**Kick-off: collaborative carton palletizer**

Builders of packing lines buy their last station from us and fit it into their own lines. They need a collaborative palletizer: a six-axis arm on a pedestal base, with its controls and a short infeed conveyor. We expect 150 a year.

**Work**
- The arm is rated 20 kg at the tool flange, gripper included. Cartons weigh up to 10 kg and measure 400 x 300 to 600 x 400 mm, 200 to 400 mm high.
- It fills two pallets in turn, one on each side, up to 1,200 x 1,000 mm. Stacks reach 1,400 mm above the floor, pallet included.
- 8 cartons a minute, two shifts.
- The station must know whether a pallet is in place.

**Fitting in**
- The line delivers cartons 580 mm above the floor.
- Tool interface: ISO 9409-1-50-4-M6, as builders also fit their own grippers.
- Supply: 230 V single phase, 1.6 kW; air at 6 bar, 250 L/min.
- Without conveyor and pallets it stands within 2.5 x 1.6 m, under a 2.8 m ceiling.
- The whole set weighs at most 500 kg. A hand pallet truck, 540 mm over its 160 mm forks and 85 mm high when lowered, must be able to move the station.
- The site provides M12 floor anchors.

**People and surroundings**
- No fence. Contact forces stay within ISO/TS 15066.
- Losing electrical power must drop neither arm nor carton. A trapped person must be freed without mains.
- Packing hall, 5 to 40 °C, cardboard dust. The arm is IP54.

Processes and suppliers are open.

# The design

**Where the farthest carton lies**

The base is 700 mm wide, so a pallet starts 350 mm from the column's axis. On a 1,200 x 1,000 mm pallet the farthest 400 x 300 mm carton has its centre 400 mm along and 1,200 mm out, which is 1,265 mm away. On the lowest layer its top is about 350 mm above the floor.

The gripper and wrist add 265 mm, so the wrist axis J5 stands at 615 mm. The shoulder axis J2 is at 1,400 mm. As the tool stands 160 mm beside the forearm, J5 needs a radius of 1,255 mm. The distance from J2 is √(1,255² + 785²) = 1,480 mm. Links of 900 and 750 mm give 1,650 mm. Links of 800 and 700 mm would leave 20 mm, with the arm almost straight, where it moves badly.

**A fixed column, 1,050 mm high**

A lifting column would add a seventh drive. The carton tops lie between 350 and 1,400 mm, and the arm covers that range from one height. A mounting face at 1,300 mm would leave only 23 mm of reach at the lowest far carton. I fix it at 1,050 mm.

The upper arm runs beside the robot's middle plane, 280 mm off at the shoulder and 250 mm at the elbow. The forearm comes back into the plane. If both lay in one plane they would meet when folded. Here they pass, and J3 can bend the 148° that the cartons nearest the column need, out of 170°.

**What each joint must hold**

I estimate the moving masses as 27 kg for the upper arm, 8 for the elbow, 7 for the forearm and 4 for the wrist, plus the 20 kg. Gear efficiency is taken as 75%.

| Joint | Need | Rated / peak |
|---|---|---|
| J1 | 97 kg m² x 2.6 rad/s² = 250 Nm | 780 / 1,147 Nm |
| J2 | 9.81 x (27 x 0.45 + 8 x 1.0 + 7 x 1.5 + 24 x 1.65) = 690 Nm | 780 / 1,147 Nm |
| J3 | 9.81 x (8 x 0.1 + 7 x 0.6 + 24 x 0.75) = 226 Nm | 281 / 459 Nm |
| J4 | 9.81 x (20 x 0.16 + 4 x 0.1) = 35 Nm | 112 / 204 Nm |
| J5 | 20 kg, 100 mm off centre: 20 Nm | 60 / 107 Nm |
| J6 | turning a carton: 0.63 kg m² x 10 rad/s² = 6 Nm | 60 / 107 Nm |

J2 settles the largest size: 6.5 Nm at the motor x 160 x 0.75 = 780 Nm. Its rotor is 96 mm across with 31 mm of magnet, so the shear is 6.5 / (2π x 0.048² x 0.031) = 14.5 kPa. The motor gives its rated torque up to 2,200 rpm, or 82°/s at the joint. The 24 A that the controller allows end that sooner: 24 x 48 / 6.5 = 177 rad/s at the motor, or 63°/s at the joint, before losses and with no other joint drawing. The 120°/s top speed is for light loads.

J1's crossed roller bearing sees J2's moment as tilt. On its 152 mm pitch circle that is about 2 x 690 / 0.152 = 9 kN of equivalent load, which the bearing supplier must confirm.

**One joint cartridge in four sizes**

Each joint is a cartridge that slides into its casting and is held by a ring of screws. It can be built and tested on the bench, and changed whole. Gears, motors, bearings, brakes and encoders are bought. Flanges, shafts and housings are turned, which suits 150 sets a year.

To feel contact, I could read motor current, but gear friction hides small forces. Instead the circular spline sits on a steel ring whose tube is slit down to four webs with strain gauges. They measure torque behind the gear.

Spring-applied brakes hold every joint without power. J2's gives 10 Nm x 160 = 1,600 Nm against 690, before friction. That is above the gear's 1,147 Nm peak, so what gear and foot screws see when it closes on a moving arm is still to be worked out.

**Castings for the arm, plate for the base**

The arm's links are bent, hollow and thick only round the bores. Sand casting in A356 gives that from patterns and one core each. Welding such bends from tube would put joints beside the bearing seats. Walls are 5 to 6 mm along the links. The covers are sintered nylon on rubber gaskets.

The base is laser-cut S235, welded. Two folded tunnels, each 288 x 97 mm, take the forks. The column is 150 x 200 x 6 mm tube. Under 690 Nm its 862 mm length tilts by M L / (E I) = 0.00019 rad, or 0.3 mm at the tool. A 100 x 100 x 6 mm tube would give 1.4 mm.

In a hard stop, J2's peak plus 86 kg x 3 m/s² puts about 1,240 Nm on the mounting face and 1,470 Nm on the column's foot. The arm's foot has four M12 on a 230 mm circle. When the arm tips straight away from one of them, that one sees 1,240 / 0.23 = 5.4 kN.

The arm reaches far beyond the 350 mm half width, so the base is anchored through two rear brackets and the two stop beams. Those beams also locate the pallets. Photocells in the beams and the base's sides report each pallet.

**Holding cardboard**

Two extruded bars carry foam with 96 holes of 20 mm. At -250 mbar they hold 96 x 314 mm² x 0.025 N/mm² = 750 N, against 98 N of carton. The smallest carton covers the whole foam, 390 x 261 mm. Each bar has its own ejector. An open hole leaks 5 L/min through its 0.8 mm restrictor, so an ejector drawing 130 L/min can feed 26 open holes.

**Cables inside, air outside**

Power and signals run through the hollow shafts and are tied at both ends of each one, so they twist between ties and never pull on a plug. The air conduit is 32 mm thick and no shaft would take it. It is strapped outside, and limits J4 to ±60° and J6 to 180°. Half a turn still gives every stacking direction, but not every label direction.

A stop brakes the arm, then opens two contactors in series and the brake relay. The valve keeps its state. To free someone without mains, a battery feeds one brake in 50 ms pulses while a button is held.

**Building and servicing it**

The cartridges are built first. J2 and J3 go into the upper arm, then shoulder, J1 and foot, then everything outward to the flange. The trunk is threaded on the way and the covers close last. Base and column are built separately, and the arm is lowered onto two dowels. In service, five of the six drive boards are reached under the covers. J5's lies inside the forearm, so the wrist must come off first. The air units are behind a louvre that pulls off by hand.

**Check against the brief**

- 150 a year: not shown. It takes 900 cartridges and 1,050 arm castings; the suppliers' capacity and the cost are to be worked out.
- 20 kg at the flange: met; with the tool plumb, static loads stay below rated torque at full stretch. The gripper is estimated at 8 kg, which leaves room for the 10 kg carton.
- Carton sizes: met; the conveyor's guides set from about 270 to 480 mm.
- Pallets and stack height: met, with 170 mm of reach in hand at the worst carton. A 1,200 x 1,200 mm pallet would fit on the floor, but its far lowest carton needs a straight arm, so I don't claim it.
- 8 cartons a minute: to be tested with nobody near, else missed. Two 90° swings at 60°/s and four short lifts come to about 7 s of the 7.5 s. At the 0.4 m/s allowed near people, the swings alone take 2 x 1.57 x 1.265 / 0.4 = 10 s. The buyer must be asked how much of a shift people spend near it; the answer isn't in yet.
- Pallet sensing: to be tested. The photocells in the base's sides face a pallet's block. Those in the beams look 60 mm out from the base, with lenses 9 mm to each side: 51 to 69 mm, before a Euro pallet's 100 mm corner block. At 130 mm they would look into its fork opening.
- Infeed height: met; the rollers' tops are at 583 mm, on levelling feet.
- Tool interface: met in bolt circle, recess, pin and outside. The flange is 110 mm across, where the standard has 63 mm, so its face has a 63 mm step, 8 mm high, for grippers that centre on the outside. Eight screw holes notch the step, and leave 360 - 8 x 12.8 = 258° of its rim.
- 1.6 kW: to be tested. The drive supply can give 2 kW, so the controller limits it to 24 A. At 90% efficiency that draws 24 x 48 / 0.9 = 1,280 W, and the 24 V supply at most 240 / 0.9 = 267 W, together 1,547 W. Whether the arm keeps its pace on that is part of the test.
- Air: met, 2 x 105 = 210 L/min.
- Floor space and ceiling: met, 2,260 x 1,375 mm, and about 2,480 mm over the conduit with the upper arm upright. Stretched straight up, the arm would pass 3 m, so the controller forbids that pose.
- 500 kg: planned at 430 kg, from my piece-by-piece estimate. To be weighed.
- Pallet truck and M12 anchors: met. The forks lie 110 to 270 mm from the middle, the tunnels 80 to 368 mm, and 97 mm of height takes 85. The anchor holes are 14 mm. From the base's far edge to a beam's first anchor is 0.99 m, so J2's peak pulls it with about 1,510 / 0.99 = 1.5 kN, which is light for an M12.
- Contact forces: missed. At 60°/s the far carton moves at 1.3 m/s. The arm's 97 / 1.65² = 36 kg reach the 280 N limit of a 40 kg chest, 25 N/mm stiff, at 280 / √(19 x 25,000) = 0.4 m/s. Safety scanners must slow it to that near people, and stop it before anyone can reach under the tool, where a hand can't give way. Both cost cartons, and whether the scanners see past full pallets is to be checked.
- Contact forces at that speed, IP54, two-shift life and 5 to 40 °C: to be tested.
- Power loss: met for the arm, missed for the carton, which is held only while air pressure lasts. The bars need check valves, blow-off air to let go in time, and a small vacuum pump that starts by itself on the battery. Pump and battery must hold the leakiest carton until someone takes it off.
- Freeing a person: missed for someone under the tool, else to be tested. I expect less than 20 mm of sink a pulse. That presses 690 / 1.65 = 420 N on someone below at full stretch, and about 330 / 0.47 = 700 N at the nearest low carton, so the battery must also drive the arm upward; its size, with the vacuum pump running too, is to be worked out.

Two more weak spots stay open. No joint has a hard stop, so the controller alone keeps the arm off its own column; J1, J2 and J3 need stops. The cover bosses of the upper arm and the wrist castings are thicker than the wall that feeds them, so the first castings must be sectioned, and the bosses thinned or chilled if they are porous.

Four things are still to be designed, and the model that follows doesn't have them: the safety scanners, what holds a carton without air, the battery drive that lifts the arm off a person, and the stops. All four hold up its release.

design.py (build123d, millimetres) builds the pieces and their assembly, and ends with product, the parts list, where each made piece names the folder of its shop programs. Its other words: bodies: what moves as one, the first standing still; joins: how the copies of a body hold; joints: a tree, each at 0 in the pose drawn; stops: copies that meet at the end of a range; couples: gears, screws, belts and cables; cables: drawn only; order: each copy with the way it comes from, and how far; show: about six seconds of the product at work; stands: false if it is held, hung or bolted down; mounted: what a wall, door or bench holds; yearly: how many are made in a year; spec: the ratings, loads, sizes and flows of such a product; drives: what moves each axis; tools: tool points with their payload. Part 1 of 5:

FILE: design.py
"""Collaborative carton palletizer: a six-axis 20 kg arm on a fixed column, with its base, controls and infeed conveyor."""

import math
from collections import defaultdict
from dataclasses import dataclass
from functools import cache, partial

from build123d import *


# ---------------------------------------------------------------- axes and pose
MOUNT_Z = 1050  # the arm's mounting face above the floor
J2_UP = 350  # from there to the shoulder axis
UPPER_ARM = 900
FOREARM = 750
WRIST_SIDE = 160  # J6 stands beside the forearm
FLANGE_DROP = 140  # from J5 to the tool face
SHOULDER_SIDE, ELBOW_SIDE = 280, 250  # the upper arm's two corners beside J1
J1_SEAM, J2_SEAM, J3_SEAM, J4_SEAM, J5_SEAM, J6_SEAM = 105, 128, 105, 210, 88, 92  # each from the corner before it
SEAM = 1  # the gap between two links
SLEW, LEAN, DROOP, TOOL_TURN = 8.5, 42, 39, -13

# ---------------------------------------------------------------- the arm's skin
SHOULDER_R, ELBOW_R, FOREARM_R, WRIST_R = 100, 80, 68, 55
TUBE_R = (88, 77)  # the upper arm between its bends
FOREARM_SPLIT, SPLIT_R = 250, 61  # from J5 back to the forearm tube
SPIGOT_L, SPIGOT_R, SPIGOT_BORE = 30, 54.5, 43.5
SPIGOT_SCREWS, SPIGOT_SCREW, SPIGOT_SUNK = 12, (6, 16), 1.6  # 10 mm of thread each; their friction holds three times the wrist's bending moment
RED_RING_L, COLLAR_L, COLLAR_WALL = 8, 30, 3
HEAD_R, HEAD_TOP, HEAD_BLEND = 57, 66, 8  # the wrist housing
FOOT_R, FOOT_T, FOOT_SEAT, FOOT_CONE_R, FOOT_WALL, FOOT_BOLT_R, FOOT_DOWEL_R = 126, 22, 20, 110, 11, 115, 113
SOCKET_PAD = (150, 76, 38)  # reach from J1, width, height
SOCKET_Y, SOCKET_Z = 18, 19
CAST_STOCK = 2.5
COVER_WALL, GASKET_T, GASKET_GAP, COVER_FLOOR = 3, 1, 0.8, 3
TOOL_BOLT_R, TOOL_RECESS, TOOL_STEP = 25, (31.5, 6), (63, 8)  # ISO 9409-1-50-4-M6; recess and step: diameter, height

# ---------------------------------------------------------------- threads
# Screws that bear on steel are class 12.9. Those that bear on a casting are class 10.9 with a captive hardened washer, and are tightened to
# M4 4, M5 7, M6 12, M8 30 and M12 65 N m. So are the cartridges' seat screws, whose threads lie in a casting, and the screws that hold the tool flange.
# Every machine screw is set with thread locker, which also seals the open threads and the gripper's plugs.
PITCH = {3: 0.5, 4: 0.7, 5: 0.8, 6: 1, 8: 1.25, 10: 1.5, 12: 1.75, 16: 2}
TAP_DRILL = {3: 2.5, 4: 3.3, 5: 4.2, 6: 5, 8: 6.8, 10: 8.5, 12: 10.2, 16: 14}
CLEAR = {3: 3.4, 4: 4.5, 5: 5.5, 6: 6.6, 8: 9, 10: 11, 12: 13.5, 16: 17.5}
HEAD = {3: 5.5, 4: 7, 5: 8.5, 6: 10, 8: 13, 10: 16, 12: 18, 16: 24}
KEY = {3: 2.5, 4: 3, 5: 4, 6: 5, 8: 6, 10: 8, 12: 10, 16: 14}
NUT = {4: (7, 3.2), 5: (8, 4.7), 6: (10, 5.2), 8: (13, 6.8), 10: (16, 8.4), 12: (18, 10.8), 16: (24, 14.8)}
WASHER = {4: (8, 0.5), 5: (9, 1), 6: (11, 1.6), 8: (15, 1.6), 12: (20, 2)}  # ISO 7092: diameter, thickness
TIGHT, REGISTER, SLIP, BOND, SEAT_PLAY = 0.006, 0.01, 0.025, 0.03, 0.05  # on the radius: a light press fit, a short register that its screws draw home, a pilot, a seat with retaining compound, a cartridge's bore
O_RING, O_GROOVE, O_WIDTH = 2, 1.6, {"turned": 2.65, "milled": 2.5}  # every O-ring's cord, and its groove: squeezed by a fifth
DOWEL_SEAT, DOWEL_SLOT = (4.01, 0.5, 12), 2  # radius, lead-in, depth

FLIP = Rot(180, 0, 0)
UP, DOWN = Vector(0, 0, 1), Vector(0, 0, -1)
CORNER = (Align.MIN, Align.MIN, Align.MIN)
STANDING = (Align.CENTER, Align.CENTER, Align.MIN)
HANGING = (Align.CENTER, Align.CENTER, Align.MAX)


# ================================================================ sketches and cutters
def chamfered(points):
    """An outline whose corners (a, b, chamfer) are broken."""
    out = []
    for before, point, after in zip(points[-1:] + points[:-1], points, points[1:] + points[:1]):
        if len(point) == 2:
            out.append(point)
            continue
        for other in (before, after):
            share = point[2] / math.dist(point[:2], other[:2])
            out.append((point[0] + (other[0] - point[0]) * share, point[1] + (other[1] - point[1]) * share))
    return out


def half_section(points):
    """The sketch (radius, z) of a round piece."""
    return Face(Wire.make_polygon([(r, 0, z) for r, z in chamfered(points)]))


def outline(points, plane=Plane.XY):
    return Face(Wire.make_polygon([plane.from_local_coords(p) for p in chamfered(points)]))


def mirrored(half):
    return half + [(-a, *rest) for a, *rest in half[::-1]]


def ring_section(inner, outer, start, end):
    return half_section([(inner, start), (outer, start), (outer, end), (inner, end)])


def round_body(points):
    return Solid.revolve(half_section(points), 360, Axis.Z)


def hexagon(across, z=0):
    r = across / math.sqrt(3)
    return outline([(r * math.cos(k * math.pi / 3), r * math.sin(k * math.pi / 3)) for k in range(6)], Plane.XY.offset(z))


def polar(r, degrees, z):
    return r * math.cos(math.radians(degrees)), r * math.sin(math.radians(degrees)), z


def circle_of(radius, count, z=0, start=0.5, flip=False):
    """Places on a bolt circle; start is in pitches."""
    return [Rot(0, 0, 360 * (k + start) / count) * Pos(radius, 0, z) * (FLIP if flip else Pos()) for k in range(count)]


def facing(point, way, across=None):
    """A place whose z points along way."""
    way = Vector(way)
    return Plane(point, x_dir=across or ((0, 0, 1) if abs(way.Z) < 0.9 else (1, 0, 0)), z_dir=way).location


def bore(diameter, depth):
    return round_body([(0, 0), (diameter / 2, 0), (diameter / 2, -depth), (0, -depth)])


def drilled(diameter, depth):
    """A blind hole with the drill's point."""
    return round_body([(0, 0), (diameter / 2, 0), (diameter / 2, -depth), (0, -depth - 0.3 * diameter)])


def blind_thread(d, engaged):
    """A tapped hole for a screw that goes in so far: the thread runs on past its tip, and the drill past the thread."""
    thread = math.ceil(engaged + 1.5 * PITCH[d])
    depth = thread + math.ceil(2 * PITCH[d])
    return round_body([(0, 0), (d / 2, 0), (d / 2, -thread), (TAP_DRILL[d] / 2, -thread), (TAP_DRILL[d] / 2, -depth), (0, -depth)])


def countersink(d, depth, sunk=0.2):
    """The seat of an ISO 10642 screw whose face lies sunk below z = 0."""
    top = 1.12 * d + sunk
    return round_body([(0, 0), (top, 0), (CLEAR[d] / 2, CLEAR[d] / 2 - top), (CLEAR[d] / 2, -depth), (0, -depth)])


def dowel_seat(stretch=0):
    """What slips over an 8 mm dowel, below z = 0. The second of a pair is a slot, stretched along x toward the first, so that their distance needn't agree."""
    r, lead_in, depth = DOWEL_SEAT
    half = [(r + lead_in, 0), (r, -lead_in), (r, -depth)]
    end = round_body([(0, 0), *half, (0, -depth)])
    if not stretch:
        return end
    return Solid.extrude(outline(mirrored(half), Plane.YZ.offset(-stretch / 2)), (stretch, 0, 0)) + [Pos(side * stretch / 2) * end for side in (-1, 1)]


def dowel_pair(places):
    """Cuts a hole and a slot into an underside; each place's x runs along the line through both."""
    add([at * FLIP * dowel_seat(stretch) for at, stretch in zip(places, (0, DOWEL_SLOT))], mode=Mode.SUBTRACT)


def holes(cutter, places):
    """Cuts a pattern of holes into the part that is being built."""
    add([place * cutter for place in places], mode=Mode.SUBTRACT)


def female(d, depth, places, pitch=None):
    """The tapped holes of a bought unit, as the product lists them."""
    return [{"male": False, "d": d, "pitch": pitch or PITCH[d], "from": spot(p), "to": spot(p, 0, 0, -depth)} for p in places]


def male(d, start, end, pitch=None):
    return [{"male": True, "d": d, "pitch": pitch or PITCH[d], "from": [0, 0, start], "to": [0, 0, end]}]


def spot(place, x=0, y=0, z=0):
    return [round(v, 3) for v in (place * Pos(x, y, z)).position]


def way(place, x=0, y=0, z=1):
    return [round(v, 6) for v in ((place * Pos(x, y, z)).position - place.position).normalized()]


# ================================================================ standard parts
@cache
def make_cap_screw(d, length):
    with BuildPart() as screw:
        revolve(half_section([(0, -length), (d / 2, -length, 0.1 * d), (d / 2, 0), (HEAD[d] / 2, 0), (HEAD[d] / 2, d, 0.1 * d), (0, d)]), Axis.Z)
        extrude(hexagon(KEY[d], d), 0.55 * d, dir=DOWN, mode=Mode.SUBTRACT)
    return screw.part


@cache
def make_washer_screw(d, length):
    """A cap screw with a captive washer, which stands on z = 0."""
    across, t = WASHER[d]
    with BuildPart() as screw:
        add(Pos(0, 0, t) * make_cap_screw(d, length))
        Cylinder(across / 2, t, align=STANDING)
    return screw.part


@cache
def make_countersunk_screw(d, length):
    with BuildPart() as screw:
        revolve(half_section([(0, -length), (d / 2, -length, 0.1 * d), (d / 2, -0.62 * d), (1.12 * d, 0), (0, 0)]), Axis.Z)
        extrude(hexagon(KEY[d] * 0.8), 0.44 * d, dir=DOWN, mode=Mode.SUBTRACT)
    return screw.part


@cache
def make_set_screw(d, length):
    with BuildPart() as screw:
        revolve(half_section([(0, -length), (d / 2, -length, 0.1 * d), (d / 2, 0), (0, 0)]), Axis.Z)
        extrude(hexagon(d / 2), 0.4 * d, dir=DOWN, mode=Mode.SUBTRACT)
    return screw.part


@cache
def make_nut(d):
    with BuildPart() as nut:
        extrude(hexagon(NUT[d][0]), NUT[d][1], dir=UP)
        Cylinder(d / 2, NUT[d][1], align=STANDING, mode=Mode.SUBTRACT)
    return nut.part


@cache
def make_dowel(d, length):
    with BuildPart() as dowel:
        revolve(half_section([(0, 0), (d / 2, 0, 0.1 * d), (d / 2, length, 0.1 * d), (0, length)]), Axis.Z)
    return dowel.part


@cache
def make_spring_pin(d, length):
    """As squeezed in its hole."""
    with BuildPart() as pin:
        revolve(half_section([(0.3 * d, 0), (d / 2, 0, 0.1 * d), (d / 2, length, 0.1 * d), (0.3 * d, length)]), Axis.Z, 345)
    return pin.part


@cache
def make_o_ring(radius):
    """Its cord's middle lies on that radius, in z = 0."""
    with BuildPart() as ring:
        Torus(radius, O_RING / 2)
    return ring.part


@cache
def make_ring(inner, outer, start, end):
    """A plain bought ring: a sleeve, a magnet ring, a bearing's inner ring."""
    with BuildPart() as ring:
        revolve(ring_section(inner, outer, start, end), Axis.Z)
    return ring.part


# ================================================================ joint cartridges
# Each is drawn with z = 0 at the seam and +z into the housing that holds it. All its sizes are radii or lengths
@dataclass(frozen=True)
class Gear:
    size: int  # of the strain wave gear
    ratio: int
    count: int  # screws in each outer ring
    spline_count: int  # and in the circular spline
    seat: float  # the housing's bore
    neck: float  # the housing's machined bore behind it
    seat_ring: tuple  # circle, thread, length of the housing screws, length of the keeper screws
    seal_w: float
    flange: float  # the output flange
    pilot: float
    link_ring: tuple  # circle, thread, length, thickness of the driven link's flange
    race: float  # the crossed roller bearing's pitch circle
    race_w: float
    cup: float  # the flexspline
    cup_l: float
    boss: tuple  # its bore and its outside, as in the catalogue: the rest of the cup's bottom is the diaphragm
    boss_ring: tuple  # circle, thread, length, thickness of the flexspline's boss
    boss_pin: tuple  # circle, diameter, length
    spline: float  # the circular spline
    spline_w: float
    spline_ring: tuple  # circle, thread, length
    sensor: tuple  # the torque ring: front flange, tube wall, rear flange, width of a web
    case: tuple  # the motor housing: bore, outside, flange
    shaft_bore: float
    rotor_bore: float
    large: tuple  # the rotor's ball bearings: name, bore, outside, width
    rear: tuple
    spring: tuple  # behind the rear one: width, thickness, N
    gear_seal: tuple  # between gear and motor: track, outside, width
    shaft_seal: tuple  # between the rotor and the hollow shaft
    cam_ring: tuple  # circle, thread, length
    motor: tuple  # rotor, stator, length, watts
    motor_torque: tuple  # N m at the rotor: continuous, peak
    lead: float  # the diameter of each of its three leads
    brake: tuple  # length, N m
    board: str
    limits: tuple  # N m that the gear bears: on average, at peak
    speed: int  # degrees a second
    grams: dict

    def __hash__(self):
        return self.size

    torque = property(lambda g: [round(min(motor * g.ratio * GEAR_EFFICIENCY, limit)) for motor, limit in zip(g.motor_torque, g.limits)])
    shaft = property(lambda g: g.shaft_seal[0])
    shaft_seat = property(lambda g: g.boss[0])
    pocket = property(lambda g: g.shaft_seal[1])
    race_front = property(lambda g: g.seal_w + g.seat_ring[1] + 2)
    race_back = property(lambda g: g.race_front + g.race_w)
    race_register = property(lambda g: g.race + 3)
    seat_end = property(lambda g: g.race_back + 4)
    boss_back = property(lambda g: g.race_back + g.boss_ring[3])
    case_front = property(lambda g: g.race_back + g.sensor[0])
    shoulder = property(lambda g: g.case_front + g.case[2])
    neck_end = property(lambda g: g.shoulder + g.seat_engaged + 6)
    cup_end = property(lambda g: g.race_back + g.cup_l)
    spline_front = property(lambda g: g.cup_end - g.spline_w)
    pocket_end = property(lambda g: g.cup_end + CAM_PILOT_L + 1 + g.shaft_seal[2])
    web = property(lambda g: g.cup_end + 1)
    ball_front = property(lambda g: g.web + g.gear_seal[2] + BEARING_LIP)
    ball_back = property(lambda g: g.ball_front + g.large[3])
    motor_front = property(lambda g: g.ball_back + 4.5)
    motor_end = property(lambda g: g.motor_front + g.motor[2])
    motor_out = property(lambda g: g.motor[1] + MOTOR_WALL)
    case_back = property(lambda g: g.motor_end + 1 + REGISTER_L)
    shield_back = property(lambda g: g.case_back + SHIELD_T)
    rear_back = property(lambda g: g.shield_back - BRAKE_PILOT_L - PRELOAD_GAP)
    rear_front = property(lambda g: g.rear_back - g.rear[3])
    flats = property(lambda g: g.rear[1] - 2)
    brake_back = property(lambda g: g.shield_back + g.brake[0])
    reader = property(lambda g: g.brake_back + STANDOFF_L)
    motor_ring = property(lambda g: g.reader - ENCODER_GAP - ENCODER_T)
    shaft_end = property(lambda g: g.reader + BOARD_T + ENCODER_GAP + ENCODER_T)
    ledge = property(lambda g: g.case_back + CARRIER_SCREW_L - TAIL_ENGAGED)
    carrier = property(lambda g: min(g.motor[1], BOARDS[g.board].radius + CARRIER_BRIM))
    floor = property(lambda g: g.reader + BOARD_T + 3.5)
    board_front = property(lambda g: g.floor + BOARD_POST_L)
    seat_engaged = property(lambda g: g.seat_ring[2] - g.shoulder + g.race_front)
    dowel = property(lambda g: (g.link_ring[1], 2 * g.link_ring[1]))


@dataclass(frozen=True)
class DriveBoard:
    """Its bridge and its motor plug lie toward -y."""
    radius: float
    hole: float  # for the trunk
    screws: tuple  # x and y of one of four
    row: float  # from the middle to the row of six transistors
    bridge: tuple  # that row's length and width
    turning: float  # the room that the output's encoder ring needs under it
    plugs: dict  # x, y, and the height at which the lead leaves the mated plug
    pegs: tuple = ()  # of the plugs that lie flat

    def __hash__(self):
        return hash(self.radius)


BEARING_LIP, SNAP_RING = 1.5, (1.5, 1.6, 0.8)  # ring, groove's width and depth
PILOT_L, REGISTER_L, CAM_WEB, CAM_PILOT_L, MOTOR_WALL, RACE_FLOOR = 4, 2, 5, 2, 6.5, 1.5
SHIELD_T, PRELOAD_GAP, BRAKE_PILOT_L, BRAKE_FLANGE, DISC_T = 4, 1, 1, 3, 1.5
STANDOFF_L, BOARD_T, ENCODER_GAP, ENCODER_T = 7, 1.6, 1.2, 5
CARRIER_T, CARRIER_WALL, CARRIER_SCREW_L, TAIL_ENGAGED, BOARD_POST_D, BOARD_POST_L = 2.5, 3.5, 30, 5, 4.2, 6
ANCHOR_SCREW_R, ANCHOR_SCREW_L, ANCHOR_T = {"large": 26, "small": 15.5}, 8, 2.5  # the trunk's anchor on the output flange
ROTOR_RIM, ROTOR_WEB = 7, 6  # a large rotor's magnets and the iron under them stand on a web
CARRIER_BRIM = 6  # the most that a carrier's cup stands out beyond its board, so that the leads pass under the cover
SHAFT_FIT, STATOR_FIT = 0.0015, 0.00075  # interference, as a share of the diameter; both are shrunk in
GRINDING_STOCK = 0.15
CLOCK_PIN, CLOCK_PROUD, STATOR_KEY = (4, 10), 4, (4, 8)  # a dowel, how far it stands out, and a set screw
GEAR_EFFICIENCY, KEEPERS, SLOT_R = 0.75, 4, 2.5
GAUGE_LEAD, GAUGE_HOLE, GAUGE_GROOVE, GAUGE_GROOVE_W = 1.2, 5.2, 1.2, 5
BOSS_SCREWS, BOSS_PINS = 8, 4  # screws and pins together hold 2.5 times the peak torque, and the circular spline's screws twice
WEBS, WEB_SLIT, GAUGE_L = 4, 3, 6  # the torque ring
WAVES, WAVE_SQUEEZE = 4, 1  # the preload spring, and how much higher it stands when free
SEAL_LAND, NECK_LEAD_IN = (2, 5.8), 1  # behind the cartridge's shoulder: where the O-ring's groove begins, and where its land ends
BOARDS = {"large": DriveBoard(54, 12.5, (36.5, 24.5), 26, (65, 13), 24, pegs=((-14.25, -48.3), (14.25, -48.3), (-41, -1.55), (41, -1.55)),
                              plugs=dict(motor=(0, -38.25, 7), bus_in=(-41, 8.5, 7), bus_out=(41, 8.5, 7), wrist=(0, 19, 18), link_in=(-13, 30, 10), link_out=(13, 30, 10),
                                         gauge=(31, 36, 7), encoder=(14, 45, 7), brake=(0, 48, 7), warmth=(-14, 45, 7))),
          "small": DriveBoard(36, 6, (22.5, 12.5), 16, (36, 7), 16,
                              plugs=dict(motor=(0, -27.5, 20), bus_in=(-23.5, -2, 18), bus_out=(23.5, -2, 18), link_in=(-7, 10.5, 10), link_out=(7, 10.5, 10),
                                         gauge=(30.5, 4, 7), encoder=(11.5, 28.5, 7), brake=(0, 31, 7), warmth=(-10.5, 29, 7)))}

# The motors give their watts up to the rated speed (size 45: 6.5 N m at 2200 rpm), and less torque above it. The controller plans each move
# within those watts and 24 A from the supply, so the top speeds are for light loads and short reach; a palletizing cycle takes 40 to 80 degrees a second.
G45 = Gear(45, 160, 16, 20, seat=95, neck=84, seat_ring=(89, 6, 55, 40), seal_w=8, flange=80, pilot=45, link_ring=(62, 8, 45, 16), race=76, race_w=24,
           cup=58, cup_l=58, boss=(18, 36), boss_ring=(27, 12, 25, 8), boss_pin=(30, 6, 16), spline=77.5, spline_w=19, spline_ring=(70, 6, 20), sensor=(8, 3, 11, 18), case=(78.5, 82.5, 10),
           shaft_bore=14, rotor_bore=18.5, large=("6812", 30, 39, 10), rear=("6810", 25, 32.5, 7), spring=(4, 0.5, 54), gear_seal=(32.5, 40, 7), shaft_seal=(17.5, 22, 5), cam_ring=(26, 4, 12),
           motor=(48, 65, 38, 1500), motor_torque=(6.5, 14), lead=4.2, brake=(15, 10), board="large",
           limits=(819, 1147), speed=120, grams=dict(outer=1450, inner=2100, flex=280, spline=1050, cam=820, stator=1190, rotor=750, brake=750, disc=105))
G32 = Gear(32, 120, 12, 16, seat=74, neck=63, seat_ring=(68, 5, 45, 35), seal_w=7, flange=62, pilot=34, link_ring=(47, 6, 40, 13), race=59, race_w=18,
           cup=41, cup_l=44, boss=(13, 26), boss_ring=(20, 8, 20, 7), boss_pin=(22, 5, 14), spline=55, spline_w=14, spline_ring=(49, 5, 16), sensor=(8, 2.5, 9, 12), case=(57, 61, 10),
           shaft_bore=10, rotor_bore=16, large=("6810", 25, 32.5, 7), rear=("6709", 22.5, 27.5, 6), spring=(3, 0.4, 33), gear_seal=(27.5, 34, 6), shaft_seal=(12.5, 18.5, 5), cam_ring=(22, 3, 10),
           motor=(31, 50, 32, 750), motor_torque=(3.2, 8), lead=3, brake=(13, 6), board="large",
           limits=(281, 459), speed=120, grams=dict(outer=720, inner=1000, flex=140, spline=420, cam=300, stator=800, rotor=240, brake=420, disc=60))
G25 = Gear(25, 100, 8, 16, seat=62, neck=51.5, seat_ring=(56, 4, 35, 25), seal_w=6, flange=50, pilot=26, link_ring=(38, 5, 30, 10), race=48, race_w=14,
           cup=31.5, cup_l=37, boss=(10, 20), boss_ring=(15, 6, 16, 6), boss_pin=(16.5, 4, 12), spline=42.5, spline_w=10, spline_ring=(37.5, 4, 12), sensor=(5, 2, 7, 9), case=(45, 49.5, 7),
           shaft_bore=7.5, rotor_bore=11, large=("6808", 20, 26, 7), rear=("6707", 17.5, 22, 5), spring=(2.5, 0.3, 23), gear_seal=(21.5, 26.5, 4), shaft_seal=(9.5, 13.5, 4), cam_ring=(17, 3, 10),
           motor=(24.5, 38, 26, 350), motor_torque=(1.5, 3.8), lead=2.4, brake=(12, 1.5), board="small",
           limits=(140, 204), speed=180, grams=dict(outer=450, inner=580, flex=80, spline=190, cam=140, stator=370, rotor=120, brake=220, disc=35))
G20 = Gear(20, 100, 8, 16, seat=50, neck=40.5, seat_ring=(45, 4, 30, 20), seal_w=5, flange=40, pilot=20, link_ring=(30, 4, 30, 10), race=38, race_w=11,
           cup=25.5, cup_l=31, boss=(8, 16), boss_ring=(12, 5, 12, 5), boss_pin=(13, 3, 10), spline=35, spline_w=8, spline_ring=(31, 3, 10), sensor=(4, 1.5, 6, 8), case=(36, 39, 6),
           shaft_bore=6, rotor_bore=9.5, large=("6707", 17.5, 22, 5), rear=("6706", 15, 18.5, 4), spring=(2, 0.25, 18), gear_seal=(19, 24, 4), shaft_seal=(7.5, 11, 5), cam_ring=(14.5, 3, 10),
           motor=(21.5, 32, 20, 250), motor_torque=(0.8, 2), lead=2, brake=(10, 1), board="small",
           limits=(64, 107), speed=230, grams=dict(outer=240, inner=290, flex=48, spline=110, cam=80, stator=200, rotor=70, brake=130, disc=20))


def seat_screws(g, z):
    return circle_of(g.seat_ring[0], g.count, z, flip=True)


def keeper_screws(g, z):
    return circle_of(g.seat_ring[0], KEEPERS, z, start=KEEPERS / g.count, flip=True)


def clock_pin(g, z):
    return Pos(-g.seat_ring[0], 0, z)


def link_screws(g, z):
    return circle_of(g.link_ring[0], g.count, z, flip=True)


def link_dowel(g, z, flip=False):
    return circle_of(g.link_ring[0], 1, z, start=0, flip=flip)


def boss_screws(g, z):
    return circle_of(g.boss_ring[0], BOSS_SCREWS, z)


def boss_pins(g, z):
    """Each lies between two screws, whose heads keep it in."""
    return circle_of(g.boss_pin[0], BOSS_PINS, z, start=0)


def spline_screws(g, z):
    return circle_of(g.spline_ring[0], g.spline_count, z)


def cam_screws(g, z):
    return circle_of(g.cam_ring[0], 4, z, flip=True)


def tail_screws(g, z):
    """Eight in the motor housing's back."""
    return circle_of(g.motor_out - MOTOR_WALL / 2, 8, z)


def brake_screws(g, z):
    return [at for at in tail_screws(g, z) if abs(at.position.Y) > abs(at.position.X)]


def carrier_screws(g, z):
    return [at for at in tail_screws(g, z) if abs(at.position.X) > abs(at.position.Y)]


def reader_screws(g, z):
    return circle_of(g.large[1] + 6.5, 3, z, start=0)


def board_screws(board, z):
    x, y = BOARDS[board].screws
    return [Pos(a * x, b * y, z) for a in (-1, 1) for b in (-1, 1)]


def anchor_screws(board, z):
    """Two in the output flange's pilot."""
    return circle_of(ANCHOR_SCREW_R[board], 2, z, flip=True)


def face_seals(g):
    """The radii of the two O-rings between output flange and inner race, which keep the grease from the link's screws."""
    circle, d = g.link_ring[:2]
    return circle - d - 1, circle + d + 1


def output_flange_profile(g):
    grip, recess, face = g.shaft_seat * (1 - SHAFT_FIT), g.shaft_seat + 2, g.race - 0.5
    return [(recess, -SEAM - PILOT_L), (g.pilot - SLIP, -SEAM - PILOT_L, 0.5), (g.pilot - SLIP, -SEAM), (g.flange, -SEAM, 0.8), (g.flange, g.race_front - 1.5), (face, g.race_front - 1.5),
            (face, g.race_front), (grip, g.race_front), (grip, 2, 0.7), (recess, 2)]


@cache
def make_output_flange(g):
    half = O_WIDTH["milled"] / 2
    with BuildPart() as flange:
        revolve(half_section(output_flange_profile(g)), Axis.Z)
        for r in face_seals(g):
            revolve(ring_section(r - half, r + half, g.race_front - O_GROOVE, g.race_front), Axis.Z, mode=Mode.SUBTRACT)
        holes(bore(CLEAR[g.link_ring[1]], g.race_back), link_screws(g, -SEAM))
        holes(bore(g.dowel[0] - 0.02, g.dowel[0] + 1), link_dowel(g, -SEAM, flip=True))
        holes(blind_thread(3, ANCHOR_SCREW_L - ANCHOR_T), anchor_screws(g.board, -SEAM - PILOT_L))
    return flange.part


def hollow_shaft_profile(g, stock=0):
    """Its ground seat is shrunk into the output flange, and centres inner race and flexspline. Behind that it runs free, so that no bearing ties it to the rotor."""
    collar, track, ring = g.shaft_seat + 1.5, g.pocket_end + 1, g.shaft_end - ENCODER_T
    return [(g.shaft_bore, -1), (collar, -1, 0.3), (collar, 2), (g.shaft_seat + stock, 2, 0.5 - stock), (g.shaft_seat + stock, g.seat_end - 2 * stock), (g.shaft + stock, g.seat_end + 1 - 2 * stock),
            (g.shaft + stock, track - 4 * stock), (g.shaft - 0.15, track + 0.6), (g.shaft - 0.15, ring), (g.shaft - 0.5, ring), (g.shaft - 0.5, g.shaft_end, 0.3), (g.shaft_bore, g.shaft_end)]


@cache
def make_hollow_shaft(g):
    with BuildPart() as shaft:
        revolve(half_section(hollow_shaft_profile(g)), Axis.Z)
    return shaft.part


@cache
def make_cable_sleeve(g):
    """Its slit end springs out behind the shaft."""
    r, end = g.shaft_bore - 0.05, g.shaft_end + 0.2
    with BuildPart() as sleeve:
        revolve(half_section([(r - 0.5, -3, 0.8), (r + 2.5, -3), (r + 2.5, -1), (r, -1), (r, end), (r + 0.45, end), (r - 0.1, end + 2), (r - 0.5, end + 2)]), Axis.Z)
        with Locations(Pos(0, 0, end + 2), Pos(0, 0, end + 2) * Rot(0, 0, 90)):
            Box(3 * r, 1.5, 14, align=HANGING, mode=Mode.SUBTRACT)
    return sleeve.part


def race_groove(g, r):
    middle, half = g.race_front + g.race_w / 2, g.race_w / 6
    return [(r, g.race_front), (r, middle - half), (r + half, middle), (r, middle + half), (r, g.race_back)]


@cache
def make_outer_race(g):
    with BuildPart() as race:
        revolve(half_section(race_groove(g, g.race + 0.05) + [(g.seat - 0.01, g.race_back, 0.5), (g.seat - 0.01, g.race_front, 0.5)]), Axis.Z)
        revolve(half_section([(g.race, g.race_back), (g.race_register + 0.4, g.race_back), (g.race_register, g.race_back - 0.4), (g.race_register, g.race_back - REGISTER_L - 0.3), (g.race, g.race_back - REGISTER_L - 0.3)]), Axis.Z, mode=Mode.SUBTRACT)
        holes(bore(CLEAR[g.seat_ring[1]], g.race_w), seat_screws(g, g.race_front) + keeper_screws(g, g.race_front))
    return race.part


def inner_race_threads(g):
    """Those for the link are blind, toward the grease."""
    return female(g.link_ring[1], g.race_w - RACE_FLOOR, link_screws(g, g.race_front)) + female(g.boss_ring[1], g.race_w, boss_screws(g, g.race_back))


@cache
def make_inner_race(g):
    with BuildPart() as race:
        revolve(half_section(race_groove(g, g.race - 0.05) + [(g.shaft_seat - TIGHT, g.race_back), (g.shaft_seat - TIGHT, g.race_front, 0.6)]), Axis.Z)
        holes(bore(g.link_ring[1], g.race_w - RACE_FLOOR), link_screws(g, g.race_front))
        holes(bore(g.boss_ring[1], g.race_w), boss_screws(g, g.race_back))
        holes(bore(g.boss_pin[1], g.boss_pin[2] - g.boss_ring[3]), boss_pins(g, g.race_back))
    return race.part


@cache
def make_flexspline(g):
    hole, boss, wall = g.boss[0] + REGISTER, g.boss[1], 0.6
    with BuildPart() as cup:
        revolve(half_section([(hole, g.race_back, 0.4), (boss, g.race_back), (boss, g.race_back + 2), (g.cup, g.race_back + 2, 1.2), (g.cup, g.cup_end), (g.cup - wall, g.cup_end),
                              (g.cup - wall, g.race_back + 2 + wall, 0.9), (boss, g.race_back + 2 + wall), (boss, g.boss_back), (hole, g.boss_back)]), Axis.Z)
        holes(bore(CLEAR[g.boss_ring[1]], g.boss_ring[3]), boss_screws(g, g.boss_back))
        holes(bore(g.boss_pin[1], g.boss_ring[3]), boss_pins(g, g.boss_back))
    return cup.part


@cache
def make_circular_spline(g):
    pilot, d = g.cup + 2 - REGISTER, g.spline_ring[1]
    with BuildPart() as spline:
        revolve(half_section([(g.cup + 0.1, g.spline_front - 2), (pilot, g.spline_front - 2, 0.4), (pilot, g.spline_front), (g.spline, g.spline_front), (g.spline, g.cup_end, 0.4), (g.cup + 0.1, g.cup_end)]), Axis.Z)
        holes(bore(CLEAR[d], g.spline_w), spline_screws(g, g.cup_end))
        holes(bore(HEAD[d] + 1, d + 0.5), spline_screws(g, g.cup_end))
    return spline.part


@cache
def make_wave_generator(g):
    """The cam with its flexible ball bearing."""
    rim, web, pilot = g.cup - 0.7, g.cup_end - CAM_WEB, g.pocket - REGISTER
    with BuildPart() as cam:
        revolve(half_section([(pilot - 1.2, web), (0.72 * g.cup, web), (0.72 * g.cup, g.spline_front), (rim, g.spline_front, 0.5), (rim, g.cup_end, 0.5), (pilot, g.cup_end),
                              (pilot, g.cup_end + CAM_PILOT_L), (pilot - 1.2, g.cup_end + CAM_PILOT_L)]), Axis.Z)
        holes(bore(CLEAR[g.cam_ring[1]], CAM_WEB), cam_screws(g, web))
    return cam.part


def gauge_tube(g):
    """Radius, start and end of the tube that twists."""
    return g.cup + 2 + g.sensor[1], g.case_front + REGISTER_L, g.spline_front - g.sensor[2]


def spline_flange(g):
    """The torque ring's rear flange, which the gauges' lead passes."""
    return min(g.spline, g.case[0] - 2)


def torque_ring_profile(g):
    """Its three registers centre the bearing, the circular spline and the motor on one another; they are cut in one chucking."""
    (tube, start, end), race, case, nose, rim = gauge_tube(g), g.race_register - REGISTER, g.case[0] - REGISTER, g.race_back - REGISTER_L, spline_flange(g)
    return [(g.cup + 2, g.race_back + 1), (g.race + 1, g.race_back + 1), (g.race + 1, nose), (race, nose), (race, g.race_back), (g.seat - SLIP, g.race_back), (g.seat - SLIP, g.case_front, 0.5),
            (case, g.case_front), (case, start, 0.4), (tube, start), (tube, end), (rim, end), (rim, g.spline_front, 0.5), (g.cup + 2, g.spline_front, 0.4)]


def web_holes(g):
    """A hole on each side of a web rounds its flank: their diameter, their angle from the web's middle, and their z."""
    tube, start, end = gauge_tube(g)
    d = end - start - 2.5
    return d, math.degrees(math.asin((g.sensor[3] + d) / (2 * tube - g.sensor[1]))), (start + end) / 2


def web_hole_places(g):
    _, angle, z = web_holes(g)
    return [web * Rot(0, 0, side * angle) * facing((gauge_tube(g)[0], 0, z), (1, 0, 0)) for web in circle_of(0, WEBS, start=0) for side in (-1, 1)]


@cache
def make_torque_ring(g):
    """Slits from hole to hole leave four webs of the tube, which carry the gauges: about 1.25 mV/V at the peak torque."""
    tube, (d, angle, z) = gauge_tube(g)[0], web_holes(g)
    with BuildPart() as ring:
        revolve(half_section(torque_ring_profile(g)), Axis.Z)
        holes(bore(CLEAR[g.seat_ring[1]], g.sensor[0]), seat_screws(g, g.race_back) + keeper_screws(g, g.race_back))
        holes(bore(g.spline_ring[1], g.sensor[2]), spline_screws(g, g.spline_front))
        holes(Pos(0, 0, 1) * bore(d, g.sensor[1] + 3), web_hole_places(g))
        for web in circle_of(0, WEBS, start=0):
            revolve(web * Rot(0, 0, angle) * ring_section(g.cup, tube + 1, z - WEB_SLIT / 2, z + WEB_SLIT / 2), Axis.Z, 360 / WEBS - 2 * angle, mode=Mode.SUBTRACT)
    return ring.part


@cache
def make_strain_gauge(g):
    tube, z = gauge_tube(g)[0], web_holes(g)[2]
    span = math.degrees(GAUGE_L / tube)
    with BuildPart() as gauge:
        revolve(ring_section(tube + 0.02, tube + 0.5, z - GAUGE_L / 2, z + GAUGE_L / 2).rotate(Axis.Z, -span / 2), Axis.Z, span)
    return gauge.part


def gauge_hole(g):
    """Where the gauges' lead leaves the grease, on +x: behind the O-ring, at the floor of its groove."""
    return facing((g.case[1] - GAUGE_GROOVE, 0, g.shoulder + SEAL_LAND[1] + GAUGE_HOLE / 2 + 0.7), (1, 0, 0))


def stator_key(g):
    return facing((-g.motor_out, 0, g.motor_front + g.motor[2] / 2), (-1, 0, 0))


def case_seal(g):
    """The groove of the O-ring in the casting's neck: floor, start, end. The cartridge's flanges and screws all lie between it and the lip seal."""
    start = g.shoulder + SEAL_LAND[0]
    return g.neck - O_GROOVE, start, start + O_WIDTH["turned"]


def motor_housing_profile(g):
    ball, stator, seal, lip = g.large[2], g.motor[1], g.gear_seal[1], g.ball_front - BEARING_LIP
    groove, land, (floor, start, end), land_end = g.ball_back + SNAP_RING[1], g.neck - 0.1, case_seal(g), g.shoulder + SEAL_LAND[1]
    return [(g.case[0], g.case_front, 0.5), (g.seat - SLIP, g.case_front), (g.seat - SLIP, g.shoulder, 0.8), (land, g.shoulder), (land, start), (floor, start), (floor, end), (land, end), (land, land_end, 0.4),
            (g.case[1], land_end), (g.case[1], g.web + 5), (g.motor_out, g.web + 5), (g.motor_out, g.case_back, 0.4),
            (stator, g.case_back, 0.5), (stator, g.motor_front), (stator - 2, g.motor_front), (stator - 2, g.motor_front - 1), (ball, g.motor_front - 1, 0.4), (ball, groove), (ball + SNAP_RING[2], groove),
            (ball + SNAP_RING[2], g.ball_back), (ball, g.ball_back), (ball, g.ball_front), (ball - 1.3, g.ball_front), (ball - 1.3, lip), (seal, lip), (seal, g.web, 0.5), (g.case[0], g.web)]


@cache
def make_motor_housing(g):
    with BuildPart() as housing:
        revolve(half_section(motor_housing_profile(g)), Axis.Z)
        holes(bore(CLEAR[g.seat_ring[1]], g.case[2]), seat_screws(g, g.case_front))
        holes(bore(g.seat_ring[1], g.case[2]), keeper_screws(g, g.case_front))
        holes(bore(CLOCK_PIN[0] - 0.02, g.case[2]), [clock_pin(g, g.shoulder)])
        holes(blind_thread(3, TAIL_ENGAGED), tail_screws(g, g.case_back))
        holes(bore(STATOR_KEY[0], MOTOR_WALL + 1), [stator_key(g)])
        holes(bore(GAUGE_HOLE, MOTOR_WALL), [gauge_hole(g) * Pos(0, 0, GAUGE_GROOVE)])
        with Locations(gauge_hole(g).position):
            Box(5, GAUGE_GROOVE_W, g.case_back, align=(Align.MIN, Align.CENTER, Align.MIN), mode=Mode.SUBTRACT)
    return housing.part


@cache
def make_lead_grommet(g):
    """A plug below z = 0 that is tight on the lead; it is sealed into its hole."""
    return make_ring(GAUGE_LEAD / 2, GAUGE_HOLE / 2 - BOND, g.case[0] - g.case[1] + GAUGE_GROOVE, 0)


def ball_race(bearing):
    return bearing[1] + 0.32 * (bearing[2] - bearing[1])


@cache
def make_ball_inner(bearing):
    return make_ring(bearing[1] - 0.005, ball_race(bearing), 0, bearing[3])


@cache
def make_ball_outer(bearing):
    """The outer ring with the balls and shields."""
    inner, outer, width = ball_race(bearing) + 0.05, bearing[2] + 0.005, bearing[3]
    land = outer - 0.32 * (bearing[2] - bearing[1])
    with BuildPart() as ring:
        revolve(half_section([(inner, 0.3), (land, 0.3), (land, 0), (outer, 0), (outer, width), (land, width), (land, width - 0.3), (inner, width - 0.3)]), Axis.Z)
    return ring.part


@cache
def make_snap_ring(g):
    with BuildPart() as ring:
        revolve(ring_section(g.large[2] - 1.2, g.large[2] + SNAP_RING[2], g.ball_back, g.ball_back + SNAP_RING[0]), Axis.Z, 335)
    return ring.part


def rotor_shaft_profile(g, stock=0):
    """From the gear: the seal's track, then the seats of front bearing and rotor, rear bearing, brake disc and encoder ring."""
    track, seat, rear, shoulder, ring = g.gear_seal[0] + stock, g.large[1] + stock, g.rear[1] + stock, ball_race(g.rear) - 0.1, g.flats - 0.5
    end, clear, pocket = g.motor_ring + ENCODER_T, g.rotor_bore, g.pocket - stock
    return [(pocket, g.cup_end, 0.4 + stock), (track, g.cup_end, 0.6 + stock), (track, g.ball_front), (seat, g.ball_front), (seat, g.motor_end - 3, 0.5 + stock), (shoulder, g.motor_end - 3), (shoulder, g.rear_front),
            (rear, g.rear_front), (rear, g.rear_back + 0.5 - stock), (g.rear[1] - 0.5, g.rear_back + 1), (g.rear[1] - 0.5, g.motor_ring, 0.4), (ring, g.motor_ring), (ring, end, 0.3), (clear, end), (clear, g.pocket_end), (pocket, g.pocket_end)]


def beyond_flats(across, start, length):
    """What four flats take off a shaft."""
    with BuildPart() as waste:
        with BuildSketch(Plane.XY.offset(start)):
            Rectangle(across + 20, across + 20)
            Rectangle(across, across, mode=Mode.SUBTRACT)
        extrude(amount=length)
    return waste.part


@cache
def make_rotor_shaft(g):
    waste = beyond_flats(2 * g.flats, g.shield_back, g.brake[0] + 1)
    with BuildPart() as shaft:
        revolve(half_section(rotor_shaft_profile(g)), Axis.Z)
        add(waste, mode=Mode.SUBTRACT)
        holes(blind_thread(g.cam_ring[1], g.cam_ring[2] - CAM_WEB), cam_screws(g, g.cup_end))
    return shaft.part


@cache
def make_rotor(g):
    inner, nose, start, end = g.large[1] + BOND, ball_race(g.large) - 0.1, g.motor_front + 3, min(g.motor_end - 3, g.rear_front - 2)
    with BuildPart() as rotor:
        revolve(half_section([(inner, g.ball_back, 0.3), (nose, g.ball_back), (nose, start), (g.motor[0], start), (g.motor[0], end), (inner, end)]), Axis.Z)
        if g.motor[0] - ROTOR_RIM > nose:
            revolve(ring_section(nose, g.motor[0] - ROTOR_RIM, start + ROTOR_WEB, end), Axis.Z, mode=Mode.SUBTRACT)
    return rotor.part


@cache
def make_stator(g):
    """The stack with its potted end turns, and a keyway for the set screw that holds it when the housing is hot."""
    inner, outer, start, end = g.motor[0] + 0.6, g.motor[1] * (1 + STATOR_FIT), g.motor_front, g.motor_end
    with BuildPart() as stator:
        revolve(half_section([(inner + 1.5, start), (outer, start, 0.4), (outer, end - 3), (outer - 2, end - 3), (outer - 2, end, 1), (inner + 1.5, end, 1), (inner + 1.5, end - 3), (inner, end - 3), (inner, start + 3), (inner + 1.5, start + 3)]), Axis.Z)
        with Locations(stator_key(g)):
            Box(2 * g.motor[2], STATOR_KEY[0] + 0.1, STATOR_KEY[1], align=HANGING, mode=Mode.SUBTRACT)
    return stator.part


def lead_slot(g):
    """The two open slots, on +y and -y, in which the motor's leads pass shield and brake: their floor's radius and their width."""
    return g.motor[1] - g.lead - 2.5, 3 * g.lead + 1.5


def lead_slots(g):
    floor, width = lead_slot(g)
    with BuildSketch(Plane.XY.offset(g.motor_end)) as slots:
        with Locations((0, floor + 10), (0, -floor - 10)):
            RectangleRounded(width, 20, SLOT_R)
    return slots.sketch


def end_shield_profile(g):
    seat, hub, pilot, front = g.rear[2] + REGISTER + 0.005, g.rear[2] + 3, g.motor[1] - REGISTER, g.rear_front - 1.4
    return [(seat, g.rear_front - 0.2), (seat - 1, g.rear_front - 0.2), (seat - 1, front), (hub, front, 0.4), (hub, g.case_back - REGISTER_L), (pilot, g.case_back - REGISTER_L, 0.4), (pilot, g.case_back), (g.motor_out, g.case_back), (g.motor_out, g.shield_back), (seat, g.shield_back, 0.4)]


@cache
def make_end_shield(g):
    """The rear bearing slides in it, between a preload spring and a lip that it doesn't reach."""
    with BuildPart() as shield:
        revolve(half_section(end_shield_profile(g)), Axis.Z)
        holes(bore(CLEAR[3], SHIELD_T), tail_screws(g, g.shield_back))
        extrude(lead_slots(g), g.reader - g.motor_end, mode=Mode.SUBTRACT)
    return shield.part


@cache
def make_preload_spring(g):
    """A wave spring between the rear bearing's outer ring and the brake's pilot; it presses with 1 to 1.5 % of the bearing's rating."""
    width, t, _ = g.spring
    outer, middle, rise = g.rear[2] - 0.1, g.rear_back + (PRELOAD_GAP - t) / 2, (PRELOAD_GAP - t) / 2 + 0.15
    rims = [Edge.make_spline([polar(r, angle, middle + rise * math.cos(math.radians(WAVES * angle))) for angle in range(0, 360, 15)], periodic=True) for r in (outer - width, outer)]
    with BuildPart() as spring:
        add(Solid.extrude(Face.make_surface_from_curves(*rims), UP * t))
    return spring.part


def brake_disc_size(g):
    """The radius of its hub, its own, and its front face."""
    return g.rear[1] + 2, lead_slot(g)[0] - 1, g.shield_back + 2

@cache
def make_brake_body(g):
    """Pressure plate, armature, springs and coil."""
    hub, disc, front = brake_disc_size(g)
    body, flange, pilot, mouth = g.motor[1] - 0.05, g.shield_back + BRAKE_FLANGE, g.rear[2] - SLIP, g.rear[1] + 0.5
    with BuildPart() as brake:
        revolve(half_section([(mouth, g.shield_back - BRAKE_PILOT_L), (pilot, g.shield_back - BRAKE_PILOT_L, 0.3), (pilot, g.shield_back), (g.motor_out, g.shield_back), (g.motor_out, flange), (body, flange), (body, g.brake_back, 0.4),
                              (hub + 0.5, g.brake_back), (hub + 0.5, front + DISC_T + 0.1), (disc + 0.5, front + DISC_T + 0.1), (disc + 0.5, front - 0.1), (mouth, front - 0.1)]), Axis.Z)
        holes(bore(CLEAR[3], BRAKE_FLANGE), tail_screws(g, flange))
        holes(bore(3, 6), reader_screws(g, g.brake_back))
        extrude(lead_slots(g), g.reader - g.motor_end, mode=Mode.SUBTRACT)
    return brake.part


@cache
def make_brake_disc(g):
    """It floats on the rotor shaft's four flats."""
    hub, disc, front = brake_disc_size(g)
    with BuildPart() as rotor:
        revolve(half_section([(0, front), (disc, front), (disc, front + DISC_T), (hub, front + DISC_T), (hub, g.brake_back - 1), (0, g.brake_back - 1)]), Axis.Z)
        with BuildSketch(Plane.XY.offset(front)):
            Circle(g.rear[1] - 0.45)
            Rectangle(2 * g.flats + 0.1, 2 * g.flats + 0.1, mode=Mode.INTERSECT)
        extrude(amount=g.brake[0], mode=Mode.SUBTRACT)
    return rotor.part


def encoder_rings(g):
    """The rotor's and the output's: seat, outside, front face."""
    return {"Motor": (g.flats - 0.5, g.large[1] + 3, g.motor_ring), "Output": (g.shaft - 0.5, g.shaft + 5, g.shaft_end - ENCODER_T)}


def ring_screw(radius, front):
    return facing((0, radius, front + ENCODER_T / 2), (0, 1, 0))


@cache
def make_encoder_ring(seat, outside, front):
    """A magnet ring on a hub with a set screw."""
    with BuildPart() as ring:
        revolve(ring_section(seat + REGISTER, outside, front, front + ENCODER_T), Axis.Z)
        holes(bore(3, outside - seat + 1), [ring_screw(outside, front)])
    return ring.part


@cache
def make_encoder_reader(g):
    """A ring with one head for the rotor, and two opposite ones for the output, in which the run-out of the shaft's free end cancels."""
    with BuildPart() as reader:
        revolve(ring_section(g.shaft + 1, g.large[1] + 10, g.reader, g.reader + BOARD_T), Axis.Z)
        holes(bore(3.2, BOARD_T), reader_screws(g, g.reader + BOARD_T))
        with Locations(Rot(0, 0, 60) * Pos(g.large[1], 0, g.reader - 0.4), *circle_of(g.shaft + 3.5, 2, g.reader + BOARD_T + 0.4)):
            Box(4, 5, 0.8)
    return reader.part


@cache
def make_standoff():
    with BuildPart() as standoff:
        extrude(hexagon(5), STANDOFF_L, dir=UP)
        Cylinder(1.5, 5, align=HANGING)
        holes(bore(3, 5.5), [Pos(0, 0, STANDOFF_L)])
    return standoff.part


def carrier_profile(g):
    foot, wall, inner, back = g.shield_back + BRAKE_FLANGE, g.motor[1], g.carrier - CARRIER_WALL, g.floor + CARRIER_T
    return [(wall, foot, 0.4), (g.motor_out, foot), (g.motor_out, g.ledge, 0.4), (g.carrier, g.ledge), (g.carrier, back, 0.4), (g.shaft + 6, back), (g.shaft + 6, g.floor), (inner, g.floor), (inner, g.ledge - 3), (wall, g.ledge - 3)]


def carrier_window(g):
    """A channel along y, which clears the brake's screws and lets the leads out."""
    return 2 * math.ceil(abs(brake_screws(g, 0)[0].position.X) + HEAD[3] / 2 + 0.5)


@cache
def make_board_carrier(g):
    """A cup over brake and encoders, which leads the bridge's heat into the motor housing."""
    with BuildPart() as carrier:
        revolve(half_section(carrier_profile(g)), Axis.Z)
        with Locations((0, 0, g.floor)):
            Box(carrier_window(g), 3 * g.motor_out, g.floor, align=HANGING, mode=Mode.SUBTRACT)
        holes(bore(CLEAR[3], CARRIER_SCREW_L), carrier_screws(g, g.ledge))
        holes(bore(BOARD_POST_D, CARRIER_T), board_screws(g.board, g.floor + CARRIER_T))
    return carrier.part


def make_board_post():
    return make_ring(1.5, BOARD_POST_D / 2 + 0.02, 0, BOARD_POST_L)


@cache
def make_heat_pad(board):
    """As pressed between the carrier and the board's underside at z = 0. All of it lies on the carrier, clear of the encoder ring that turns in the carrier's hole."""
    with BuildPart() as pad:
        with Locations((0, -BOARDS[board].row)):
            Box(*BOARDS[board].bridge, BOARD_POST_L - CARRIER_T, align=HANGING)
        Cylinder(BOARDS[board].turning, BOARD_POST_L, align=HANGING, mode=Mode.SUBTRACT)
    return pad.part


@cache
def make_drive_board(board):
    size = BOARDS[board]
    with BuildPart() as pcb:
        revolve(ring_section(size.hole, size.radius, 0, BOARD_T), Axis.Z)
        holes(bore(3.2, BOARD_T), board_screws(board, BOARD_T))
        if size.pegs:
            holes(bore(3, BOARD_T), [Pos(x, y, BOARD_T) for x, y in size.pegs])
    return pcb.part


@cache
def make_lip_seal(track, outside, width):
    """It stands on z = 0, and its open side, toward +z, faces the grease."""
    t, rim = min(2, (outside - track) / 4, width / 3), outside + 0.1
    lip = track + 0.3 * t
    with BuildPart() as seal:
        revolve(half_section([(lip, 0), (rim - 0.4, 0), (rim, 0.5), (rim, width), (rim - t, width), (rim - t, t), (lip + 0.8 * t, t), (lip + 0.8 * t, width - 0.5), (lip, width - 0.5), (track - 0.1, width - 0.5 - 0.75 * t)]), Axis.Z)
    return seal.part


# ================================================================ trunk holders
# The trunk is tied to a tongue at both ends of every hollow shaft, and at both ends of the upper arm: it twists only between two ties, and hangs on no plug
TRUNK_D, WRIST_FEED_D, SIGNAL_D = 8.5, 5, 4.5
BUNDLES = {"Trunk": (TRUNK_D, SIGNAL_D), "Wrist trunk": (WRIST_FEED_D, SIGNAL_D), "Tool lead": (SIGNAL_D,)}
TONGUE_W, TONGUE_T, TONGUE_NECK, TIE_W, TIE_T, EAR_R = 13, 3, (9, 4), 3.6, 1.1, 4
TONGUE_OFF = {"large": TRUNK_D / 2, "small": WRIST_FEED_D / 2}  # its face, from the axis
GUIDE_ARM, GUIDE_FLOOR, GUIDE_RIM, GUIDE_PLAY = (4.8, 3), 1.2, 1, 0.15  # the arms pass over the board's low parts: their underside, their thickness
GUIDE_TOP, LANE_TIE = sum(GUIDE_ARM), (41, -44)
SADDLE_TIE, TOOL_ANCHOR_LEGS = (-26, 131), 11


def tongue(root):
    """Its face lies on x = 0 and the trunk runs along z; the tie sits in the neck at z = 0."""
    wide, narrow, half = TONGUE_W / 2, TONGUE_NECK[0] / 2, TONGUE_NECK[1] / 2
    shape = outline(mirrored([(wide, -root), (wide, -half), (narrow, -half), (narrow, half), (wide, half), (wide, half + 1.5, 0.6)]), Plane.YZ)
    return Solid.extrude(shape, (-TONGUE_T, 0, 0))


def strands(bundle):
    """Where the cables lie side by side on a tongue: x, y, diameter."""
    sizes = BUNDLES[bundle]
    return [(d / 2, (sum(sizes[:k]) - sum(sizes[k + 1:])) / 2, d) for k, d in enumerate(sizes)]


@cache
def make_cable_tie(bundle):
    with BuildSketch() as held:
        Rectangle(TONGUE_T, TONGUE_NECK[0], align=(Align.MAX, Align.CENTER))
        for x, y, d in strands(bundle):
            with Locations((x, y)):
                RegularPolygon(d / 2, 12, major_radius=False, rotation=15)
        make_hull()
    with BuildPart() as tie:
        extrude(offset(held.sketch, TIE_T, mode=Mode.PRIVATE) - held.sketch, TIE_W / 2, both=True)
        with Locations((-TONGUE_T - TIE_T / 2, 0)):
            Box(4, 5, TIE_W, align=(Align.MAX, Align.CENTER, Align.CENTER))  # its lock
    return tie.part


def guide_tie(board):
    return Pos(-TONGUE_OFF[board], 0, GUIDE_TOP + TONGUE_NECK[1] / 2)


def lane_tongue(side):
    """On a large board, in front of each plug for the trunk."""
    return facing((side * LANE_TIE[0], LANE_TIE[1], BOARD_T + TONGUE_T), (0, -1, 0), (0, 0, 1))


def guide_screws(board, z):
    return [at for at in board_screws(board, z) if at.position.Y < 0]


@cache
def make_trunk_guide(board):
    """It lines the board's hole, and is held by the two screws beside the bridge."""
    size, off = BOARDS[board], TONGUE_OFF[board]
    outer, inner, (x, y) = size.hole - GUIDE_PLAY, size.hole - GUIDE_PLAY - 0.9, size.screws
    with BuildPart() as way_through:
        revolve(half_section([(0, -1), (inner + 0.3, -1), (inner + 0.3, -0.4), (inner, 0.4), (inner, GUIDE_TOP - 0.8), (inner + 0.8, GUIDE_TOP), (0, GUIDE_TOP)]), Axis.Z)
        split(bisect_by=Plane.YZ.offset(-off))
    with BuildPart() as guide:
        revolve(half_section([(0, -0.4), (outer, -0.4), (outer, BOARD_T), (size.hole + GUIDE_RIM, BOARD_T), (size.hole + GUIDE_RIM, GUIDE_TOP), (0, GUIDE_TOP)]), Axis.Z)
        with BuildSketch(Plane.XY.offset(GUIDE_ARM[0])):
            for side in (-1, 1):
                SlotCenterPoint((side * x / 2, -y / 2), (0, 0), 7 if size.pegs else 5)
        extrude(amount=GUIDE_ARM[1])
        with Locations(*guide_screws(board, BOARD_T)):
            Cylinder(EAR_R, GUIDE_TOP - BOARD_T, align=STANDING)
        add(way_through.part, mode=Mode.SUBTRACT)
        add(guide_tie(board) * tongue(TONGUE_NECK[1] / 2 + GUIDE_ARM[1]))
        for side in (-1, 1) if size.pegs else ():
            add(lane_tongue(side) * tongue(-LANE_TIE[1] - y + EAR_R))
            with Locations((side * (x + EAR_R), -y, BOARD_T + TONGUE_T)):
                Box(2 * EAR_R, 3 * EAR_R, GUIDE_TOP, align=STANDING, mode=Mode.SUBTRACT)  # the trunk passes here
        holes(bore(CLEAR[3], GUIDE_TOP), guide_screws(board, GUIDE_TOP))
        holes(bore(HEAD[3] + 0.5, GUIDE_TOP - BOARD_T - GUIDE_FLOOR), guide_screws(board, GUIDE_TOP))
    return guide.part


def anchor_tie(board, legs=0):
    return Pos(-TONGUE_OFF[board], 0, legs + ANCHOR_T + TONGUE_NECK[1] / 2)


@cache
def make_trunk_anchor(board, circle, legs=0):
    """A fork that goes round the trunk from the side, and stands on z = 0."""
    with BuildPart() as anchor:
        with BuildSketch(Plane.XY.offset(legs)):
            Circle(circle + EAR_R)
            split(bisect_by=Plane.YZ.offset(EAR_R), keep=Keep.BOTTOM)
            with Locations((-TONGUE_OFF[board], 0)):
                RectangleRounded(circle, 2 * (circle - EAR_R), 3, align=(Align.MIN, Align.CENTER), mode=Mode.SUBTRACT)
        extrude(amount=ANCHOR_T)
        if legs:
            with Locations(*circle_of(circle, 2)):
                Cylinder(EAR_R - 0.5, legs, align=STANDING)
        add(anchor_tie(board, legs) * tongue(TONGUE_NECK[1] / 2 + ANCHOR_T))
        holes(bore(CLEAR[3], legs + ANCHOR_T), circle_of(circle, 2, legs + ANCHOR_T))
    return anchor.part


SADDLE_AT = facing((0, *SADDLE_TIE), (0, 1, 0), (0, 0, 1))


def saddle_screws(g, z):
    return [at for at in brake_screws(g, z) if at.position.Y < 0]


@cache
def make_trunk_saddle():
    """J5 has no board behind it, so this bridge stands on two of its brake's screws."""
    g = G20
    foot, (x, y, _) = g.shield_back + BRAKE_FLANGE, saddle_screws(g, 0)[-1].position
    gable = mirrored([(x, g.ledge - 5), (x, g.ledge), (x - EAR_R, g.ledge), (TONGUE_W / 2, SADDLE_TIE[1])])
    with BuildPart() as saddle:
        with Locations(*saddle_screws(g, foot)):
            Cylinder(EAR_R, g.ledge - foot, align=STANDING)
        extrude(Pos(0, y) * outline(gable, Plane.XZ), 2, both=True)
        add(SADDLE_AT * tongue(SADDLE_TIE[0] - y))
        Cylinder(g.motor[1] + 0.3, g.brake_back + 1, align=STANDING, mode=Mode.SUBTRACT)
        holes(bore(CLEAR[3], CARRIER_SCREW_L), saddle_screws(g, g.ledge))
    return saddle.part


# ================================================================ links
# Each is drawn with the corner of its two axes at the origin, its long leg along +x, its short leg along +y, and its parting at z = 0.
def flowing(rows):
    """The two halves of a surface through elliptic sections (inner point, outer point, half width)."""
    return [Face.make_bezier_surface([[(*i, 0), (*i, 2 * h * side), (*o, 2 * h * side), (*o, 0)] for i, o, h in rows], [[1, 1 / 3, 1 / 3, 1]] * len(rows)) for side in (1, -1)]


def leg(start, end, axis):
    return [Face.revolve(Edge.make_line(start, end), turn, axis) for turn in (180, -180)]


def end_face(at, normal, radius):
    return Face(Wire.make_circle(radius, Plane(at, x_dir=(normal[1], normal[0], 0), z_dir=normal)))


def corner(long_r, short_r, short_l, crotch, full, taper, wall, drift=0):
    """The short leg and the bend: crotch is the radius inside it, full how far its dome stands out."""
    a, b, x, y, f = long_r - wall, short_r - wall, short_r + crotch, long_r + crotch, crotch + wall
    radius = lambda at: a + taper * (at - x)
    inner = [(b, y - f * k) for k in (0, 0.25, 0.5, 0.75)] + [(x - f * k, radius(x - f * k) - drift * f * k) for k in (0.75, 0.5, 0.25, 0)]
    outer = [(-b, at) for at in (y, 0.55 * y, 0, -full * a)] + [(at, drift * (at - x) - radius(at)) for at in (-full * b, 0, 0.55 * x, x)]
    half = [b] * 4 + [radius(x - k * x) for k in (0.75, 0.5, 0.25, 0)]
    return flowing(list(zip(inner, outer, half))) + leg((b, y), (b, short_l), Axis.Y) + [end_face((0, short_l), (0, 1, 0), b)]


def closed(faces):
    solid = Solid(Shell(faces)).fix()
    return solid if solid.volume > 0 else Solid(solid.wrapped.Reversed())


@cache
def bent_skin(long_r, end_r, long_l, short_r, short_l, crotch, full, wall=0):
    taper = (end_r - long_r) / (long_l - short_r - crotch)
    return closed(corner(long_r, short_r, short_l, crotch, full, taper, wall) + leg((short_r + crotch, long_r - wall), (long_l, end_r - wall), Axis.X) + [end_face((long_l, 0), (1, 0, 0), end_r - wall)])
